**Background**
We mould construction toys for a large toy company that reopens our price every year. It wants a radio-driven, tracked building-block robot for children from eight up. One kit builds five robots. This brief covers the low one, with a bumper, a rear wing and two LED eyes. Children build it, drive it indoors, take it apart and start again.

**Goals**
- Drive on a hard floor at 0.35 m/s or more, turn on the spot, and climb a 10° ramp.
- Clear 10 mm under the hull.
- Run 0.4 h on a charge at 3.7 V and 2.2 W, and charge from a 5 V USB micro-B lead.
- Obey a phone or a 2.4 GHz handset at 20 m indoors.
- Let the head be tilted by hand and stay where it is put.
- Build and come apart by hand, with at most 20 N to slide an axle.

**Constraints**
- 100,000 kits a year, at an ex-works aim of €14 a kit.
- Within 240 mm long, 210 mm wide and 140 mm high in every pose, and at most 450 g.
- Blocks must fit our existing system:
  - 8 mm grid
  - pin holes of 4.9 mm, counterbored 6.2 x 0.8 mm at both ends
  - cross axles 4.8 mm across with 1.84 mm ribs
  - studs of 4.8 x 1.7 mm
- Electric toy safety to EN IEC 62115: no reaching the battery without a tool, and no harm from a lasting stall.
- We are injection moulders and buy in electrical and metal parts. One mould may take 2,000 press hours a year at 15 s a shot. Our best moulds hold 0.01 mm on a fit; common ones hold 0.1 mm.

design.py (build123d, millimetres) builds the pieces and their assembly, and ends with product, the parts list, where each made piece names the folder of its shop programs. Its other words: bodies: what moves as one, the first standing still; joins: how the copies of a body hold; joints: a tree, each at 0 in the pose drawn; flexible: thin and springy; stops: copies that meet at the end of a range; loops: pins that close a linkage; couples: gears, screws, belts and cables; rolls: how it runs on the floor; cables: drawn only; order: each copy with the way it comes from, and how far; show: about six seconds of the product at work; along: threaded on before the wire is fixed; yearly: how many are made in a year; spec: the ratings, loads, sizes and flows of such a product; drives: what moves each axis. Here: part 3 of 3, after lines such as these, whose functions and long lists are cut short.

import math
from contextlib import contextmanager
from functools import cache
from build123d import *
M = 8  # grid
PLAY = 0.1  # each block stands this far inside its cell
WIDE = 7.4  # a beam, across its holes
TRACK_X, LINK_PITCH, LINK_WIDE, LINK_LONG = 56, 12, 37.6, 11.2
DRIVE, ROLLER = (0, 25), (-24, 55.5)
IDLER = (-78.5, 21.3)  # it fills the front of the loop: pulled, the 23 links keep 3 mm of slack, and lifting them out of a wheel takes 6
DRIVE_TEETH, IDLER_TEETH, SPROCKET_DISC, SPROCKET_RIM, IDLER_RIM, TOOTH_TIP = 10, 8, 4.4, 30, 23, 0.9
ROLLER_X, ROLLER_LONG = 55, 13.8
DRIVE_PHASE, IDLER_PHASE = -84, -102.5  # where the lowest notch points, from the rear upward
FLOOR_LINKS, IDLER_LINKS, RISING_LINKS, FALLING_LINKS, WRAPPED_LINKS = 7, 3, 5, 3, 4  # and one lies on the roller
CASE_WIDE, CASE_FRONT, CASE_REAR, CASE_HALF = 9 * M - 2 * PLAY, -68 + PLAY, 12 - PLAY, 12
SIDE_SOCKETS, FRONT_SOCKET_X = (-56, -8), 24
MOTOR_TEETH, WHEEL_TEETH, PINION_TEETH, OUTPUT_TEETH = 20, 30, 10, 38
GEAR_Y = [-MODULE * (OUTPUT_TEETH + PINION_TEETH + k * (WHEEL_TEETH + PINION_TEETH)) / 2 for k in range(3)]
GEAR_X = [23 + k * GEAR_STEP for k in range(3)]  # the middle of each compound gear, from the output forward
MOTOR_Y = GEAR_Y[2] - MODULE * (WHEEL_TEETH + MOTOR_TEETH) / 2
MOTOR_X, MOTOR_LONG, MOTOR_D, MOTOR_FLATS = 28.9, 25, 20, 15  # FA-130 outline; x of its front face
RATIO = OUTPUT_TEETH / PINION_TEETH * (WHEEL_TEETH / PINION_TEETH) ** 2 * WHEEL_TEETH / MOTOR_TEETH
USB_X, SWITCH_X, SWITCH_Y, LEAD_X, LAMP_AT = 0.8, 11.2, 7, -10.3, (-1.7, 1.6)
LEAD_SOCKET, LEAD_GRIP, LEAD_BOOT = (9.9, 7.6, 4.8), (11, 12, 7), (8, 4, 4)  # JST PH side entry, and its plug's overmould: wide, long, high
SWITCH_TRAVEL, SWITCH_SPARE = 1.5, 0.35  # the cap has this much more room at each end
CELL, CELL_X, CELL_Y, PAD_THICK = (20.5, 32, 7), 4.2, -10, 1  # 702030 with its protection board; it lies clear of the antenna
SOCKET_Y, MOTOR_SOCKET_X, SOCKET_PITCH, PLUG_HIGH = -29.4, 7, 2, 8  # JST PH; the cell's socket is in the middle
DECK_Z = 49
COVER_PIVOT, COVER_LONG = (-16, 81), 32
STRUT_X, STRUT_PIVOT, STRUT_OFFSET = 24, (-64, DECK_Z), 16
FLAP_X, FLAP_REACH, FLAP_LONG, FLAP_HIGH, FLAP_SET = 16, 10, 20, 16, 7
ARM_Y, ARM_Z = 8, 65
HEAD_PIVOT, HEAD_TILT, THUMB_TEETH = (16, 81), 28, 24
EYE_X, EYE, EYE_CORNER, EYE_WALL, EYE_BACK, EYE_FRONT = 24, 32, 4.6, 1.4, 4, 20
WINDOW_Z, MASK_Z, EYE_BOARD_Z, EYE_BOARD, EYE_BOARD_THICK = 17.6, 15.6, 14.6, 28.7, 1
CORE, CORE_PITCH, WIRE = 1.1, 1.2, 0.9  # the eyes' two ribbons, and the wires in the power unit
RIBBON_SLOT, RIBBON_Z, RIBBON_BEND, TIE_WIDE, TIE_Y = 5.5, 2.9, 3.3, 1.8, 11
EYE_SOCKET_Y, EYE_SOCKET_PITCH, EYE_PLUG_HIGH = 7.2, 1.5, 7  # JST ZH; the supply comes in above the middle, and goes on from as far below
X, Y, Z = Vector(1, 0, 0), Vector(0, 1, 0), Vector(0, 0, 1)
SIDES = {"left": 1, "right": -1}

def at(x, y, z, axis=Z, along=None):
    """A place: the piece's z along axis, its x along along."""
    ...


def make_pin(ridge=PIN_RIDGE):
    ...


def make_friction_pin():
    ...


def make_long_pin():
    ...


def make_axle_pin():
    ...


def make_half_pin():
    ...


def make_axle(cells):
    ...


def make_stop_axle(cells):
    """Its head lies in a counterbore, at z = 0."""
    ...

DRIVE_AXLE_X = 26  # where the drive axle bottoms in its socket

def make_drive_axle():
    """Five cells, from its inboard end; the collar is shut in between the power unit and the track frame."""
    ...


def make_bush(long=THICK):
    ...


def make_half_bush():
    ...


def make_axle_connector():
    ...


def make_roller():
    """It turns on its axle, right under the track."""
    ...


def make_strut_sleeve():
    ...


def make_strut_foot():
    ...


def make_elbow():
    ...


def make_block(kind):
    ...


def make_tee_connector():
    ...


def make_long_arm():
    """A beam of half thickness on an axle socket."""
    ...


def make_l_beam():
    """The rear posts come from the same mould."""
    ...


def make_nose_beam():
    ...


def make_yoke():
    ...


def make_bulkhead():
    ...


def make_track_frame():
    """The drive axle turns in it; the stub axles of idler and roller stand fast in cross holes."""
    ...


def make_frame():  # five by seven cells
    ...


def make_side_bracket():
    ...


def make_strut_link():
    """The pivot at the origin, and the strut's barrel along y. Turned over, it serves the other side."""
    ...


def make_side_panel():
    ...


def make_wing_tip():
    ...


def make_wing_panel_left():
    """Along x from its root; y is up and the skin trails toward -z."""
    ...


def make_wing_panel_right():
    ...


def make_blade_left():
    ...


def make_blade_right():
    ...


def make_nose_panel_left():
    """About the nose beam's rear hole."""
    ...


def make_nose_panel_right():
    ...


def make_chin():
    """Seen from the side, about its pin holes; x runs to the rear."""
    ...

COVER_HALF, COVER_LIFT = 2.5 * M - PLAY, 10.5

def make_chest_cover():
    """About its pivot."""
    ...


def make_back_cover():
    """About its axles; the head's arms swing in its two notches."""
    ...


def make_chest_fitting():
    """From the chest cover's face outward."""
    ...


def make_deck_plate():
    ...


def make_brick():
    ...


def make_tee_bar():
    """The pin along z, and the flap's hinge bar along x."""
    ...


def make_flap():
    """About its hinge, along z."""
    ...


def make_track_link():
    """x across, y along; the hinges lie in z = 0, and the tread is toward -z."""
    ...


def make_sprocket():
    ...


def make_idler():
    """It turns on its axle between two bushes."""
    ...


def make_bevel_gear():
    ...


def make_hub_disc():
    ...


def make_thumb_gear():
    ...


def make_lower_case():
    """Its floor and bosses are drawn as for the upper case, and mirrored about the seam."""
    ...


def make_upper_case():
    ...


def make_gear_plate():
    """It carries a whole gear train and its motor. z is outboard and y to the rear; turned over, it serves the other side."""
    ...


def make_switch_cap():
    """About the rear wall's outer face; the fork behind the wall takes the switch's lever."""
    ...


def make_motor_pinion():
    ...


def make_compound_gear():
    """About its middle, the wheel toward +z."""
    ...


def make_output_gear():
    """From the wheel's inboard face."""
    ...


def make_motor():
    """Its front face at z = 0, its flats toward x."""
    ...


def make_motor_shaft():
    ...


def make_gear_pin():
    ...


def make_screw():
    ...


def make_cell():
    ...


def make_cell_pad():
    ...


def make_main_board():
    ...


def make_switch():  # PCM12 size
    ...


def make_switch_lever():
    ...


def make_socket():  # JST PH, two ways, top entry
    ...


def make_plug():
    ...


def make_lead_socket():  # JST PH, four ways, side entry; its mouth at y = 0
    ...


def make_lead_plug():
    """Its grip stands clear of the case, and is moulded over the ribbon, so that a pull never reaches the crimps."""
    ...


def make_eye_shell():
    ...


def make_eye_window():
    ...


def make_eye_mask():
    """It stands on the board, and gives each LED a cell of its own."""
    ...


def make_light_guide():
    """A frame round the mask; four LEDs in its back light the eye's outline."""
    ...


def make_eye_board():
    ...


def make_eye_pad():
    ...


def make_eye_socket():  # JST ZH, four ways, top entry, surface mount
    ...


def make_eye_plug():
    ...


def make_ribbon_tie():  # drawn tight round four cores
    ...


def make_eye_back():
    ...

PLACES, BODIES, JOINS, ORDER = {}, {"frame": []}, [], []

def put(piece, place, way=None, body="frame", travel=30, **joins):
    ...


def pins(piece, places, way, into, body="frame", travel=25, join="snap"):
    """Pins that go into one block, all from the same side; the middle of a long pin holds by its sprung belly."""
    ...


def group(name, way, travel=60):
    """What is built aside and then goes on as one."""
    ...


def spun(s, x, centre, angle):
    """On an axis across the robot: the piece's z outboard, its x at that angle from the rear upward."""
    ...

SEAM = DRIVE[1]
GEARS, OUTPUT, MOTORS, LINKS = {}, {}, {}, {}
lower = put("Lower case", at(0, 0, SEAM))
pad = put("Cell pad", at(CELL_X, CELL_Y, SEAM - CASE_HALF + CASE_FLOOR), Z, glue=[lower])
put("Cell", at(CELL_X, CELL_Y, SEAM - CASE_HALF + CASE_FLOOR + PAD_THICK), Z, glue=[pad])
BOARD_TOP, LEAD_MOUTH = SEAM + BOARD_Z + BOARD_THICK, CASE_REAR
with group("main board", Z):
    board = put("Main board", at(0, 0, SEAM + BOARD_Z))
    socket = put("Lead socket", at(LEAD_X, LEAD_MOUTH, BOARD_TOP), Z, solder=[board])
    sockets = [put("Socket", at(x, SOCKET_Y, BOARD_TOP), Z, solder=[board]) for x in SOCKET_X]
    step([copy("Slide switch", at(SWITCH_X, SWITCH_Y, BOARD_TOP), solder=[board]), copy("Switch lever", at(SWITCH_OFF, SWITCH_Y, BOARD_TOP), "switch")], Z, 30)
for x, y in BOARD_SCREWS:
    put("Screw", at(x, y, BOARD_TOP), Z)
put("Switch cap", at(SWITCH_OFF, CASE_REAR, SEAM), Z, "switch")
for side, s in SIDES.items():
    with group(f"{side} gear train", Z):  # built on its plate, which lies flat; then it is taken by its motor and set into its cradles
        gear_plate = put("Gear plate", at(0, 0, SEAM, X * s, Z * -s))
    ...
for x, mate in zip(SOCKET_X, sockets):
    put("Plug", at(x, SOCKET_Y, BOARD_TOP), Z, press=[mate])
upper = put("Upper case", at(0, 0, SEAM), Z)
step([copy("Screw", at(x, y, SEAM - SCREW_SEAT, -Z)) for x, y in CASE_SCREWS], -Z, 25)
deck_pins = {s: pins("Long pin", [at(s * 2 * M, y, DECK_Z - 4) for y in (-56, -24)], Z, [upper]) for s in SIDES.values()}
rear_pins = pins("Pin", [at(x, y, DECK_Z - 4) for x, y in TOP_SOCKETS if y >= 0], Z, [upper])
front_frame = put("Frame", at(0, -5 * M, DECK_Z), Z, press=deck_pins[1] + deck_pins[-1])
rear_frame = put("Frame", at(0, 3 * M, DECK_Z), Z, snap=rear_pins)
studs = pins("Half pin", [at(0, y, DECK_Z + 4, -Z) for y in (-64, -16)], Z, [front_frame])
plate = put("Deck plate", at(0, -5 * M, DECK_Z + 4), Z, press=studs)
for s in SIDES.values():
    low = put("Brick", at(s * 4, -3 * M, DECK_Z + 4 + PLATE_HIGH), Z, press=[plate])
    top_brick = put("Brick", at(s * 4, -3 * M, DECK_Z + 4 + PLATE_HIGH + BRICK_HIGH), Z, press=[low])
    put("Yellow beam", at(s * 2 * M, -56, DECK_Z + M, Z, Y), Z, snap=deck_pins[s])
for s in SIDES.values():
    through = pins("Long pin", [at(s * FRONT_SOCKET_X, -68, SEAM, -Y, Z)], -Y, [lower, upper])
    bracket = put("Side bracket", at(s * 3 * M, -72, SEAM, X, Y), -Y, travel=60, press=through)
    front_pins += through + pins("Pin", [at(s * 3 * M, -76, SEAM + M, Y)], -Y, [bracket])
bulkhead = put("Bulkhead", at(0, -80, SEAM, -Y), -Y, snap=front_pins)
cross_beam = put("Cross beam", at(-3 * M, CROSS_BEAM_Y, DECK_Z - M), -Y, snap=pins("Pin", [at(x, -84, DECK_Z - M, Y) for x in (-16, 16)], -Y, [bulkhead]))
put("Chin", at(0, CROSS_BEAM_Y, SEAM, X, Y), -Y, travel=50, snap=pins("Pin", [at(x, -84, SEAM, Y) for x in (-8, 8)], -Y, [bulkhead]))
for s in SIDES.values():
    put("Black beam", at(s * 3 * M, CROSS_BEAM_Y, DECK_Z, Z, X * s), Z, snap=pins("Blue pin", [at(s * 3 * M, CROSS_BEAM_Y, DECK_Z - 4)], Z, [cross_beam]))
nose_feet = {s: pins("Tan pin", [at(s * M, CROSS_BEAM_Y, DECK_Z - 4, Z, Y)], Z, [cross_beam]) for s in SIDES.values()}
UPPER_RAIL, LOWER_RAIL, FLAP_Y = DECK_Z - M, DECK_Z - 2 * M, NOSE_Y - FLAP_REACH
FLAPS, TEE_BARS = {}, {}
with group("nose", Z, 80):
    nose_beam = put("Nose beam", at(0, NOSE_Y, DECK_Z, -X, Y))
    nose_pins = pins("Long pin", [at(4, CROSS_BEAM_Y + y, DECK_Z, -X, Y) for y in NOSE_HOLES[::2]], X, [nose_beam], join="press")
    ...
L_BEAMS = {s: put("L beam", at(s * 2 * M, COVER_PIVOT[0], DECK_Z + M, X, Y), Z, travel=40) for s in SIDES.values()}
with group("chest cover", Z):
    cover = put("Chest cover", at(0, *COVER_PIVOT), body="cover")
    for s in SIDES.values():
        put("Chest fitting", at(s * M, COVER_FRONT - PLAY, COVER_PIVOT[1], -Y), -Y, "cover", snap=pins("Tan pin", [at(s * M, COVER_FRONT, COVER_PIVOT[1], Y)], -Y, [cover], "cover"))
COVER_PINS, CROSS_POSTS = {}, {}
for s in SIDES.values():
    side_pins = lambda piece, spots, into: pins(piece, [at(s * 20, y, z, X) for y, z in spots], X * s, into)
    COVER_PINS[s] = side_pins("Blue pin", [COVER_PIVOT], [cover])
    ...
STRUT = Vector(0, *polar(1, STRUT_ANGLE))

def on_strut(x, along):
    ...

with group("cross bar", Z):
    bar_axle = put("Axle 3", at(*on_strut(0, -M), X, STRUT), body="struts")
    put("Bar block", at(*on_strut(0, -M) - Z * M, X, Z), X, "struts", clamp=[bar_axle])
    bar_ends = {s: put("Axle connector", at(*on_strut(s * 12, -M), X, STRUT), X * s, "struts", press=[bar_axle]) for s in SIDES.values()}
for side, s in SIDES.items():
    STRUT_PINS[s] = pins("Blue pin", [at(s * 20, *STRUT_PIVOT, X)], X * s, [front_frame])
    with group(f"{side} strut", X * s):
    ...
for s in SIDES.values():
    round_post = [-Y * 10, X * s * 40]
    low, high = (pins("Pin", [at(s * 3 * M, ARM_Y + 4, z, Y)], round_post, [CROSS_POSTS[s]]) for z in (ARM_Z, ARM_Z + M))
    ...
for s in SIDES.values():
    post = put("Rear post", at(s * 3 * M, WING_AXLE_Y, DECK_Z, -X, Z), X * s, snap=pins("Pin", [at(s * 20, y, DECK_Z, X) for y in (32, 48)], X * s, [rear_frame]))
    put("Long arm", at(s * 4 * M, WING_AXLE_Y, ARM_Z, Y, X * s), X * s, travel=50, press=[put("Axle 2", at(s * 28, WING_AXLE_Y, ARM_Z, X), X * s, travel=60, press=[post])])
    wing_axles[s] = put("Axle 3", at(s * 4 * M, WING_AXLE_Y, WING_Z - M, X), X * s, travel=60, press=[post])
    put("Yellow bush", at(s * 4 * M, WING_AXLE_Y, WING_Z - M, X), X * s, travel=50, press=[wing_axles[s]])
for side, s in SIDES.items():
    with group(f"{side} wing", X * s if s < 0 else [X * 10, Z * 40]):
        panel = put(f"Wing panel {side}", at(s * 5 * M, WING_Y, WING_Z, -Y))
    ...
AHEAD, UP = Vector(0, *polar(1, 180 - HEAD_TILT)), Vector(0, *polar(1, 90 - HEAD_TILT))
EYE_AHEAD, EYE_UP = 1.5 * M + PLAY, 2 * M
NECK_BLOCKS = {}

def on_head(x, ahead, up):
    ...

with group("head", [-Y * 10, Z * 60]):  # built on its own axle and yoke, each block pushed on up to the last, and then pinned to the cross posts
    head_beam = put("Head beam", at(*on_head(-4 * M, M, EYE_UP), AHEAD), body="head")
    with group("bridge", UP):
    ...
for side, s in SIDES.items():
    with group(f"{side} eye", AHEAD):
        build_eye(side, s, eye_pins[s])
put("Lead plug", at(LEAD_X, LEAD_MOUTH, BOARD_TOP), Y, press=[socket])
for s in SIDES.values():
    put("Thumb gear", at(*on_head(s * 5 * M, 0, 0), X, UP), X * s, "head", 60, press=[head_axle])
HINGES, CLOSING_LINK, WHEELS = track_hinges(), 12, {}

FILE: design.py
for side, s in SIDES.items():
    frame_pins = pins("Pin", [at(s * 36, y, SEAM, X, Z) for y in SIDE_SOCKETS], X * s, [lower, upper], travel=60)
    roller, drive = (lambda x, spot=spot, angle=angle: spun(s, x, spot, angle) for spot, angle in ((ROLLER, 0), (DRIVE, DRIVE_PHASE)))
    drive_axle = put("Drive axle", drive(DRIVE_AXLE_X), X * s, f"{side} sprocket", 70, press=[OUTPUT[side]])
    with group(f"{side} track frame", X * s, 70):
        track_frame = put("Track frame", at(s * 5 * M, 0, 0, X, Y), snap=frame_pins)
        axle = put("Stop axle 4", spun(s, 36 + PLAY, IDLER, 0), X * -s, travel=40, press=[track_frame])
        put("Bush", spun(s, 6 * M, IDLER, 0), X * s, press=[axle])
        WHEELS[side, "idler"] = put("Idler", spun(s, TRACK_X, IDLER, IDLER_PHASE), X * s, f"{side} idler")
        put("Bush", spun(s, TRACK_X + M, IDLER, 0), X * s, press=[axle])
        axle = put("Stop axle 4", roller(36 + PLAY), X * -s, travel=40, press=[track_frame])
        put("Grey half bush", roller(46), X * s, press=[axle])
        WHEELS[side, "roller"] = put("Roller", roller(ROLLER_X), X * s, f"{side} roller")
        put("Bush", roller(66), X * s, press=[axle])
    put("Bush", drive(6 * M), X * s, f"{side} sprocket", 50, press=[drive_axle])  # the sprocket's hub stops on it, in line with the idler
    WHEELS[side, "drive"] = put("Sprocket", drive(TRACK_X), X * s, f"{side} sprocket", 50, press=[drive_axle])
    put("Hub disc", drive(64 - PLAY) * Rot(180, 0, 0), X * s, f"{side} sprocket", press=[drive_axle])
    LINKS[side] = []
    for k in range(len(HINGES)):  # each fork snaps over the stubs of the link before, and the loop is closed on its rising run
        bar, fork = HINGES[CLOSING_LINK - k - 1], HINGES[CLOSING_LINK - k]
        middle, way = (bar + fork) / 2, (fork - bar).normalized()
        inward = Vector(0, way.Y, -way.X)
        neighbours = LINKS[side][-1:] + (LINKS[side][:1] if k == len(HINGES) - 1 else [])
        under_arm = abs(middle.X - ARM_Y) < 2 * M and middle.Y > DECK_Z
        way_in = [inward * -3, Vector(0, way.X, way.Y) * -30] if under_arm else -inward
        LINKS[side].append(put("Track link", at(s * TRACK_X, middle.X, middle.Y, inward, X), way_in, travel=10, snap=neighbours))


def copies(piece, shape):
    return [place * shape for place in PLACES[piece]]


if __name__ == "__main__":
    assembly = Compound(children=[
        *copies("Lower case", make_lower_case()),  # Lower case
        *copies("Upper case", make_upper_case()),  # Upper case
        *copies("Switch cap", make_switch_cap()),  # Switch cap
        *copies("Motor pinion", make_motor_pinion()),  # Motor pinion
        *copies("Compound gear", make_compound_gear()),  # Compound gear
        *copies("Output gear", make_output_gear()),  # Output gear
        *copies("Gear plate", make_gear_plate()),  # Gear plate
        *copies("Sprocket", make_sprocket()),  # Sprocket
        *copies("Idler", make_idler()),  # Idler
        *copies("Roller", make_roller()),  # Roller
        *copies("Track link", make_track_link()),  # Track link
        *copies("Hub disc", make_hub_disc()),  # Hub disc
        *copies("Track frame", make_track_frame()),  # Track frame
        *copies("Pin", make_pin()),  # Pin
        *copies("Blue pin", make_friction_pin()),  # Blue pin
        *copies("Tan pin", make_pin()),  # Tan pin
        *copies("Long pin", make_long_pin()),  # Long pin
        *copies("Blue long pin", make_long_pin()),  # Blue long pin
        *copies("Axle pin", make_axle_pin()),  # Axle pin
        *copies("Half pin", make_half_pin()),  # Half pin
        *copies("Axle 2", make_axle(2)),  # Axle 2
        *copies("Axle 3", make_axle(3)),  # Axle 3
        *copies("Axle 4", make_axle(4)),  # Axle 4
        *copies("Drive axle", make_drive_axle()),  # Drive axle
        *copies("Axle 7", make_axle(7)),  # Axle 7
        *copies("Axle 12", make_axle(12)),  # Axle 12
        *copies("Stop axle 4", make_stop_axle(4)),  # Stop axle 4
        *copies("Stop axle 8", make_stop_axle(8)),  # Stop axle 8
        *copies("Bush", make_bush()),  # Bush
        *copies("Yellow bush", make_bush()),  # Yellow bush
        *copies("Black bush", make_bush()),  # Black bush
        *copies("Grey half bush", make_half_bush()),  # Grey half bush
        *copies("Axle connector", make_axle_connector()),  # Axle connector
        *copies("Yellow tee connector", make_tee_connector()),  # Yellow tee connector
        *copies("Dark tee connector", make_tee_connector()),  # Dark tee connector
        *copies("Strut foot", make_strut_foot()),  # Strut foot
        *copies("Strut sleeve", make_strut_sleeve()),  # Strut sleeve
        *copies("Elbow", make_elbow()),  # Elbow
        *copies("Black beam", make_block("beam_2")),  # Black beam
        *copies("Yellow beam", make_block("beam_5")),  # Yellow beam
        *copies("Pale beam", make_block("beam_5")),  # Pale beam
        *copies("Cross beam", make_block("cross_beam")),  # Cross beam
        *copies("Head beam", make_block("head_beam")),  # Head beam
        *copies("Yellow cross block", make_block("cross_block")),  # Yellow cross block
        *copies("Grey cross block", make_block("cross_block")),  # Grey cross block
        *copies("Neck block", make_block("neck_block")),  # Neck block
        *copies("Bar block", make_block("neck_block")),  # Bar block
        *copies("Cross post", make_block("cross_post")),  # Cross post
        *copies("Wing block", make_block("wing_block")),  # Wing block
        *copies("Arm root", make_block("arm_root")),  # Arm root
        *copies("Arm tip", make_block("arm_tip")),  # Arm tip
        *copies("Long arm", make_long_arm()),  # Long arm
        *copies("L beam", make_l_beam()),  # L beam
        *copies("Nose beam", make_nose_beam()),  # Nose beam
        *copies("Rear post", make_l_beam()),  # Rear post
        *copies("Yoke", make_yoke()),  # Yoke
        *copies("Bulkhead", make_bulkhead()),  # Bulkhead
        *copies("Frame", make_frame()),  # Frame
        *copies("Side bracket", make_side_bracket()),  # Side bracket
        *copies("Strut link", make_strut_link()),  # Strut link
        *copies("Side panel", make_side_panel()),  # Side panel
        *copies("Wing tip", make_wing_tip()),  # Wing tip
        *copies("Wing panel left", make_wing_panel_left()),  # Wing panel left
        *copies("Wing panel right", make_wing_panel_right()),  # Wing panel right
        *copies("Blade left", make_blade_left()),  # Blade left
        *copies("Blade right", make_blade_right()),  # Blade right
        *copies("Nose panel left", make_nose_panel_left()),  # Nose panel left
        *copies("Nose panel right", make_nose_panel_right()),  # Nose panel right
        *copies("Chin", make_chin()),  # Chin
        *copies("Chest cover", make_chest_cover()),  # Chest cover
        *copies("Back cover", make_back_cover()),  # Back cover
        *copies("Chest fitting", make_chest_fitting()),  # Chest fitting
        *copies("Deck plate", make_deck_plate()),  # Deck plate
        *copies("Brick", make_brick()),  # Brick
        *copies("Tee bar", make_tee_bar()),  # Tee bar
        *copies("Flap", make_flap()),  # Flap
        *copies("Bevel gear", make_bevel_gear()),  # Bevel gear
        *copies("Thumb gear", make_thumb_gear()),  # Thumb gear
        *copies("Eye shell", make_eye_shell()),  # Eye shell
        *copies("Eye mask", make_eye_mask()),  # Eye mask
        *copies("Eye back", make_eye_back()),  # Eye back
        *copies("Eye window", make_eye_window()),  # Eye window
        *copies("Light guide", make_light_guide()),  # Light guide
        *copies("Main board", make_main_board()),  # Main board
        *copies("Eye board", make_eye_board()),  # Eye board
        *copies("Motor", make_motor()),  # Motor
        *copies("Motor shaft", make_motor_shaft()),  # Motor shaft
        *copies("Gear pin", make_gear_pin()),  # Gear pin
        *copies("Screw", make_screw()),  # Screw
        *copies("Cell", make_cell()),  # Cell
        *copies("Cell pad", make_cell_pad()),  # Cell pad
        *copies("Slide switch", make_switch()),  # Slide switch
        *copies("Switch lever", make_switch_lever()),  # Switch lever
        *copies("Socket", make_socket()),  # Socket
        *copies("Plug", make_plug()),  # Plug
        *copies("Lead socket", make_lead_socket()),  # Lead socket
        *copies("Eye socket", make_eye_socket()),  # Eye socket
        *copies("Eye plug", make_eye_plug()),  # Eye plug
        *copies("Ribbon tie", make_ribbon_tie()),  # Ribbon tie
        *copies("Eye pad", make_eye_pad()),  # Eye pad
        *copies("Lead plug", make_lead_plug()),  # Lead plug
    ])

YELLOW, BLACK, SLATE, DARK, STONE, GREY, PALE, TAN, BLUE, NATURAL = (f"#{c} plastic" for c in ("f2b72c", "202123", "3b3d40", "55585c", "7b7e82", "989b9f", "d6d8da", "e9dab0", "2f36b8", "f1efe6"))
ABS, PC, POM = "ABS", "PC", "acetal (POM)"
MOTOR = "brushed DC motor, FA-130 outline, 3.7 V 12000 rpm, 0.7 A and 1.8 mN m at stall, shaft 2 x 5 with a flat, with suppression capacitor and thermal protector"
SWITCH = "slide switch with detents, PCM12 size, 6 V 0.3 A"
MOULDED = {
    "Lower case": ("lower_case", ABS, GREY),
    "Upper case": ("upper_case", ABS, GREY),
    "Switch cap": ("switch_cap", ABS, BLACK),
    "Motor pinion": ("motor_pinion", POM, NATURAL),
    "Compound gear": ("compound_gear", POM, NATURAL),
    "Output gear": ("output_gear", POM, NATURAL),
    "Gear plate": ("gear_plate", ABS, GREY),
    "Track link": ("track_link", POM, BLACK),
    "Sprocket": ("sprocket", ABS, YELLOW),
    "Idler": ("idler", ABS, YELLOW),
    "Roller": ("roller", ABS, BLACK),
    "Hub disc": ("hub_disc", ABS, PALE),
    "Track frame": ("track_frame", ABS, DARK),
    "Pin": ("pin", POM, BLACK),
    "Blue pin": ("friction_pin", POM, BLUE),
    "Tan pin": ("pin", POM, TAN),
    "Long pin": ("long_pin", POM, BLACK),
    "Blue long pin": ("long_pin", POM, BLUE),
    "Axle pin": ("axle_pin", POM, BLUE),
    "Half pin": ("half_pin", POM, GREY),
    "Axle 2": ("axle_2", POM, BLACK),
    "Axle 3": ("axle_3", POM, TAN),
    "Axle 4": ("axle_4", POM, BLACK),
    "Drive axle": ("drive_axle", POM, TAN),
    "Axle 7": ("axle_7", POM, TAN),
    "Axle 12": ("axle_12", POM, BLACK),
    "Stop axle 4": ("stop_axle_4", POM, TAN),
    "Stop axle 8": ("stop_axle_8", POM, TAN),
    "Bush": ("bush", ABS, PALE),
    "Yellow bush": ("bush", ABS, YELLOW),
    "Black bush": ("bush", ABS, BLACK),
    "Grey half bush": ("half_bush", ABS, GREY),
    "Axle connector": ("axle_connector", ABS, BLACK),
    "Yellow tee connector": ("tee_connector", ABS, YELLOW),
    "Dark tee connector": ("tee_connector", ABS, DARK),
    "Strut foot": ("strut_foot", ABS, BLACK),
    "Strut sleeve": ("strut_sleeve", ABS, BLACK),
    "Elbow": ("elbow", ABS, BLACK),
    "Black beam": ("beam_2", ABS, BLACK),
    "Yellow beam": ("beam_5", ABS, YELLOW),
    "Pale beam": ("beam_5", ABS, PALE),
    "Cross beam": ("cross_beam", ABS, DARK),
    "Head beam": ("head_beam", ABS, YELLOW),
    "Yellow cross block": ("cross_block", ABS, YELLOW),
    "Grey cross block": ("cross_block", ABS, GREY),
    "Neck block": ("neck_block", ABS, GREY),
    "Bar block": ("neck_block", ABS, BLACK),
    "Cross post": ("cross_post", ABS, GREY),
    "Wing block": ("wing_block", ABS, YELLOW),
    "Arm root": ("arm_root", ABS, YELLOW),
    "Arm tip": ("arm_tip", ABS, YELLOW),
    "Long arm": ("long_arm", ABS, YELLOW),
    "L beam": ("l_beam", ABS, GREY),
    "Nose beam": ("nose_beam", ABS, PALE),
    "Rear post": ("l_beam", ABS, YELLOW),
    "Yoke": ("yoke", ABS, YELLOW),
    "Bulkhead": ("bulkhead", ABS, BLACK),
    "Frame": ("frame", ABS, GREY),
    "Side bracket": ("side_bracket", ABS, YELLOW),
    "Strut link": ("strut_link", ABS, PALE),
    "Side panel": ("side_panel", ABS, DARK),
    "Wing tip": ("wing_tip", ABS, STONE),
    "Wing panel left": ("wing_panel_left", ABS, YELLOW),
    "Wing panel right": ("wing_panel_right", ABS, YELLOW),
    "Blade left": ("blade_left", ABS, SLATE),
    "Blade right": ("blade_right", ABS, SLATE),
    "Nose panel left": ("nose_panel_left", ABS, DARK),
    "Nose panel right": ("nose_panel_right", ABS, DARK),
    "Chin": ("chin", ABS, STONE),
    "Chest cover": ("chest_cover", ABS, GREY),
    "Back cover": ("back_cover", ABS, YELLOW),
    "Chest fitting": ("chest_fitting", ABS, PALE),
    "Deck plate": ("deck_plate", ABS, DARK),
    "Brick": ("brick", ABS, DARK),
    "Tee bar": ("tee_bar", POM, GREY),
    "Flap": ("flap", ABS, PALE),
    "Bevel gear": ("bevel_gear", ABS, TAN),
    "Thumb gear": ("thumb_gear", ABS, GREY),
    "Eye shell": ("eye_shell", ABS, PALE),
    "Eye mask": ("eye_mask", ABS, BLACK),
    "Eye back": ("eye_back", ABS, PALE),
    "Eye window": ("eye_window", PC, "#0a1428 clear"),

    "Light guide": ("light_guide", PC, "#2f8ff0 clear"),
}
SPRUNG = ("Blue pin", "Tee bar", "Neck block", "Bar block", "Flap")  # drawn as moulded, into what they grip; only their prongs and jaws bend, not the whole piece


def hinge(name, moves, centre, x=0, on="frame", **more):
    return {"name": name, "type": "hinge", "on": on, "moves": moves, "at": (x, *centre), "axis": (1, 0, 0), **more}


JOINTS, COUPLES, DRIVES, LOOPS = [], [], [], []
TRACK_PER_TURN = DRIVE_TEETH * LINK_PITCH
for side, s in SIDES.items():
    JOINTS += [hinge(f"{side} drive", f"{side} sprocket", DRIVE, s * TRACK_X), hinge(f"{side} idler", f"{side} idler", IDLER, s * TRACK_X), hinge(f"{side} roller", f"{side} roller", ROLLER, s * TRACK_X)]
    train = [(f"{side} drive", OUTPUT[side], OUTPUT_TEETH, None)]
    train += [(f"{side} gear {k + 1}", GEARS[side][k], WHEEL_TEETH, PINION_TEETH) for k in range(3)] + [(f"{side} rotor", GEARS[side][3], None, MOTOR_TEETH)]
    for (slow, wheel, teeth, _), (fast, pinion, _, leaves), x, y in zip(train, train[1:], GEAR_X + [MOTOR_X], GEAR_Y + [MOTOR_Y]):
        JOINTS.append(hinge(fast, fast, (y, SEAM), s * x))
        COUPLES.append({"follows": fast, "drive": slow, "ratio": -teeth / leaves, "between": [pinion, wheel]})
    for wheel, rim, link in (("idler", IDLER_TEETH * LINK_PITCH, CLOSING_LINK - FLOOR_LINKS - 2), ("roller", math.pi * WIDE, CLOSING_LINK - FLOOR_LINKS - IDLER_LINKS - RISING_LINKS - 1)):
        COUPLES.append({"follows": f"{side} {wheel}", "drive": f"{side} drive", "ratio": TRACK_PER_TURN / rim, "between": [WHEELS[side, wheel], WHEELS[side, "drive"]], "belt": LINKS[side][link]})
    # Torque is the motor's through four meshes of 90 % each; speed is without load
    DRIVES.append({"joint": f"{side} drive", "by": MOTORS[side], "rated": 0.02, "peak": 0.06, "speed": round(12000 * 6 / RATIO), "brake": False})
    JOINTS.append({"name": f"{side} flap", "type": "hinge", "on": "frame", "moves": f"{side} flap", "at": (s * FLAP_X, FLAP_Y, UPPER_RAIL), "axis": (0, 0, -s),
                   "range": [-9, 202], "holds_by": [FLAPS[side], TEE_BARS[side]]})
    LOOPS.append({"between": [f"{side} sleeve", "cover"], "at": tuple(on_strut(s * STRUT_X, 4 * M)), "axis": (1, 0, 0)})
JOINTS += [hinge("head tilt", "head", HEAD_PIVOT, range=[-15, 21], holds_by=[head_axle, NECK_BLOCKS[1]]),
           hinge("chest cover", "cover", COVER_PIVOT, range=[-COVER_LIFT, 0], holds_by=[COVER_PINS[1][0], cover]),
           hinge("struts", "struts", STRUT_PIVOT),  # they follow the cover through 7 degrees
           *[{"name": f"{side} sleeve", "type": "slide", "on": "struts", "moves": f"{side} sleeve", "at": tuple(on_strut(s * STRUT_X, 4 * M)), "axis": tuple(STRUT)} for side, s in SIDES.items()],
           {"name": "switch", "type": "slide", "on": "frame", "moves": "switch", "at": (SWITCH_X, CASE_REAR, SEAM + 2), "axis": (1, 0, 0), "range": [0, SWITCH_TRAVEL]}]


def cable(d, colour, *through):
    return {"d": d, "finish": f"{colour} rubber", "through": [[body, tuple(Vector(point)), tuple(Vector(way).normalized())] for body, point, way in through]}


CABLES = []
EYE_PLUG_TOP, BEHIND_SHELL, PLUG_TOP = EYE_AHEAD + EYE_BOARD_Z - EYE_PLUG_HIGH, EYE_AHEAD + RIBBON_Z, BOARD_TOP + PLUG_HIGH
LEAD_END = Vector(LEAD_X, LEAD_MOUTH + 0.1 + LEAD_GRIP[1] + LEAD_BOOT[1], BOARD_TOP + LEAD_SOCKET[2] / 2)


def out_of_eye(k, socket, way):
    """One core, from its plug round the bend, and up or down along the eye's back into a notch: (x, ahead, up) and its heading."""
    x, up = EYE_X + k * CORE_PITCH, EYE_UP + socket * EYE_SOCKET_Y
    return [(EYE_X + k * EYE_SOCKET_PITCH, EYE_PLUG_TOP, up, 0, -1, 0), *[(x, BEHIND_SHELL, level, 0, 0, way) for level in (up + way * RIBBON_BEND, EYE_UP + way * (TIE_Y + 2))]]


def along_head(run):
    return [("head", on_head(a, b, c), X * i + AHEAD * j + UP * u) for a, b, c, i, j, u in run]


for k in (-1.5, -0.5, 0.5, 1.5):
    sag = -2.6 - k * CORE_PITCH
    lower_half = out_of_eye(k, -1, -1) + [(EYE_X - 6, BEHIND_SHELL, sag + 0.5, -1, 0, -0.1)]
    across = [(-a, b, c, i, -j, -u) for a, b, c, i, j, u in reversed(lower_half)]
    CABLES.append(cable(CORE, "black", *along_head([*out_of_eye(k, 1, -1), lower_half[-1], (0, BEHIND_SHELL, sag - 0.5, -1, 0, 0), *across])))
    x = -EYE_X - k * CORE_PITCH  # the lead from the power unit leaves the right eye at its top
    over_eye = [(-a, *rest) for a, *rest in out_of_eye(k, 1, 1)] + [(x, BEHIND_SHELL - RIBBON_BEND, EYE_UP + EYE / 2 + 1, 0, -1, 0)]
    beside = -X * k * CORE_PITCH
    CABLES.append(cable(CORE, "black", *along_head(over_eye), ("frame", Vector(-12, 50, 92) + beside, -Z), ("frame", Vector(-8, 40, 54) + beside, (0, -0.1, -1)),
                        ("frame", Vector(-8, 39.5, 42) + beside, -Z), ("frame", LEAD_END + beside, -Y)))
for k, colour in ((-1, "red"), (1, "black")):  # inside the power unit
    x = k * SOCKET_PITCH / 2
    CABLES.append(cable(WIRE, colour, ("frame", (x, CELL_Y - CELL[1] / 2, SEAM - 6), -Y), ("frame", (x, SOCKET_Y - 2, SEAM - 6), -Y), ("frame", (x, SOCKET_Y - 5.8, SEAM - 2), Z),
                        ("frame", (x, SOCKET_Y - 5.8, PLUG_TOP + 1), Z), ("frame", (x, SOCKET_Y - 2.9, PLUG_TOP + 3.9), Y), ("frame", (x, SOCKET_Y, PLUG_TOP + 1), -Z), ("frame", (x, SOCKET_Y, PLUG_TOP), -Z)))
    for s in SIDES.values():
        tag, plug = Vector(s * (MOTOR_X - MOTOR_LONG + 2), MOTOR_Y - 3 * k, SEAM + MOTOR_D / 2 + 1.1), Vector(s * (MOTOR_SOCKET_X + x), SOCKET_Y, PLUG_TOP)
        top = Vector((tag.X + plug.X) / 2, (tag.Y + plug.Y) / 2, SEAM + 16 + k)
        CABLES.append(cable(WIRE, colour, ("frame", tag, Z), ("frame", top, (plug.X - tag.X, plug.Y - tag.Y, 0)), ("frame", plug, -Z)))


def driven(way):
    """The sprockets roll the robot this far along its tracks."""
    return {"roll": way, **{f"{side} drive": 360 * way / TRACK_PER_TURN for side in SIDES}}


product = {
    "name": "Tracked building-block robot",
    "yearly": 100000,
    "pieces": {
        **{name: {"folder": folder, "material": material, "finish": finish, **({"flexible": True} if name in SPRUNG else {})} for name, (folder, material, finish) in MOULDED.items()},
        "Main board": {"folder": "main_board", "material": "FR4", "finish": "green plastic"},
        "Eye board": {"folder": "eye_board", "material": "FR4", "finish": "black plastic"},
        "Motor": {"bought": MOTOR, "material": "steel DC01", "finish": "zinc steel", "grams": 15},
        "Motor shaft": {"bought": MOTOR, "material": "steel C45", "finish": "steel", "grams": 0.8},
        "Gear pin": {"bought": "ISO2338 2x10"},
        "Screw": {"bought": "TAPPING 2x8"},
        "Cell": {"bought": "rechargeable lithium pouch cell 702030, 32 x 20.5 x 7 as packed, 3.7 V 300 mAh 10 C, with plug and a protection circuit that has its own thermistor", "finish": "aluminium", "grams": 8},
        "Cell pad": {"bought": "double-sided foam pad 15 x 20 x 1", "material": "foam", "finish": "black rubber", "grams": 0.1},
        "Slide switch": {"bought": SWITCH, "material": "stainless steel 304", "finish": "steel", "grams": 0.1},
        "Switch lever": {"bought": SWITCH, "material": "PA6", "finish": "black plastic"},
        "Socket": {"bought": "JST PH socket, 2 ways, top entry, 2 A", "material": "PA6", "finish": "white plastic", "grams": 0.1},
        "Plug": {"bought": "JST PH plug, 2 ways, keyed, 2 A", "material": "PA6", "finish": "white plastic", "grams": 0.1},
        "Lead socket": {"bought": "JST PH socket, 4 ways, side entry, through-hole legs, 2 A", "material": "PA6", "finish": "white plastic", "grams": 0.3},
        "Eye socket": {"bought": "JST ZH socket, 4 ways, top entry, surface mount, 1 A", "material": "PA6", "finish": "white plastic", "grams": 0.2},
        "Eye plug": {"bought": "JST ZH plug, 4 ways, keyed, 1 A", "material": "PA6", "finish": "white plastic", "grams": 0.1},
        "Ribbon tie": {"bought": "cable tie 1.8 x 60, cut short", "material": "PA6", "finish": "white plastic", "flexible": True},
        "Eye pad": {"bought": "self-adhesive foam dot 4 x 2", "material": "foam", "finish": "black rubber"},
        "Lead plug": {"bought": "JST PH plug, 4 ways, keyed, 2 A, with a grip and boot overmoulded on its ribbon", "material": "PA6", "finish": "black plastic", "grams": 1.4},
    },
    "bodies": BODIES,
    "joins": JOINS,
    "joints": JOINTS,
    "stops": [{"joint": "chest cover", "at": -COVER_LIFT, "between": [cover, L_BEAMS[1]]}, {"joint": "chest cover", "at": 0, "between": [cover, top_brick]}],
    "loops": LOOPS,
    "couples": COUPLES,
    "drives": DRIVES,
    "rolls": {"along": (0, -1, 0), "wheels": []},  # it runs on its two link tracks, and no wheel touches the floor
    # Rails: the cell, 3.7 V and 1.6 A at most, feeds the bridges, the eyes and a 3.3 V 0.2 A regulator for the radio controller through
    # a resettable 1.5 A fuse and a switched transistor; USB, 5 V 0.25 A, feeds the charger. Each motor (0.7 A at stall) hangs on a bridge of AO3400A and AO3401A (4 A) by two
    # wires. The four-core lead (AWG 26, 1 A plugs) takes the switched cell through a resettable 0.2 A fuse of its own, ground and a data line for each eye
    # to the right one (0.1 A), and the ribbon goes on to the left.
    "cables": CABLES,
    "order": ORDER,
    "show": [{"move": {"switch": SWITCH_TRAVEL}, "seconds": 0.3}, {"light": True, "seconds": 0.4}, {"move": driven(120), "seconds": 1.6},
             {"move": {"head tilt": 18, "chest cover": -10, "left flap": 100, "right flap": 100}, "seconds": 1.2},
             {"move": {"head tilt": -12, "chest cover": 0, "left flap": 0, "right flap": 0}, "seconds": 1.2}, {"move": {**driven(0), "head tilt": 0}, "seconds": 1.6}],
    "spec": {"size": [184, 200, None], "grams": 380, "volts": 3.7, "watts": 2.2, "run_hours": 0.4,
             "loads": [{"joint": drive["joint"], "newton_metres": drive["peak"]} for drive in DRIVES]},
}
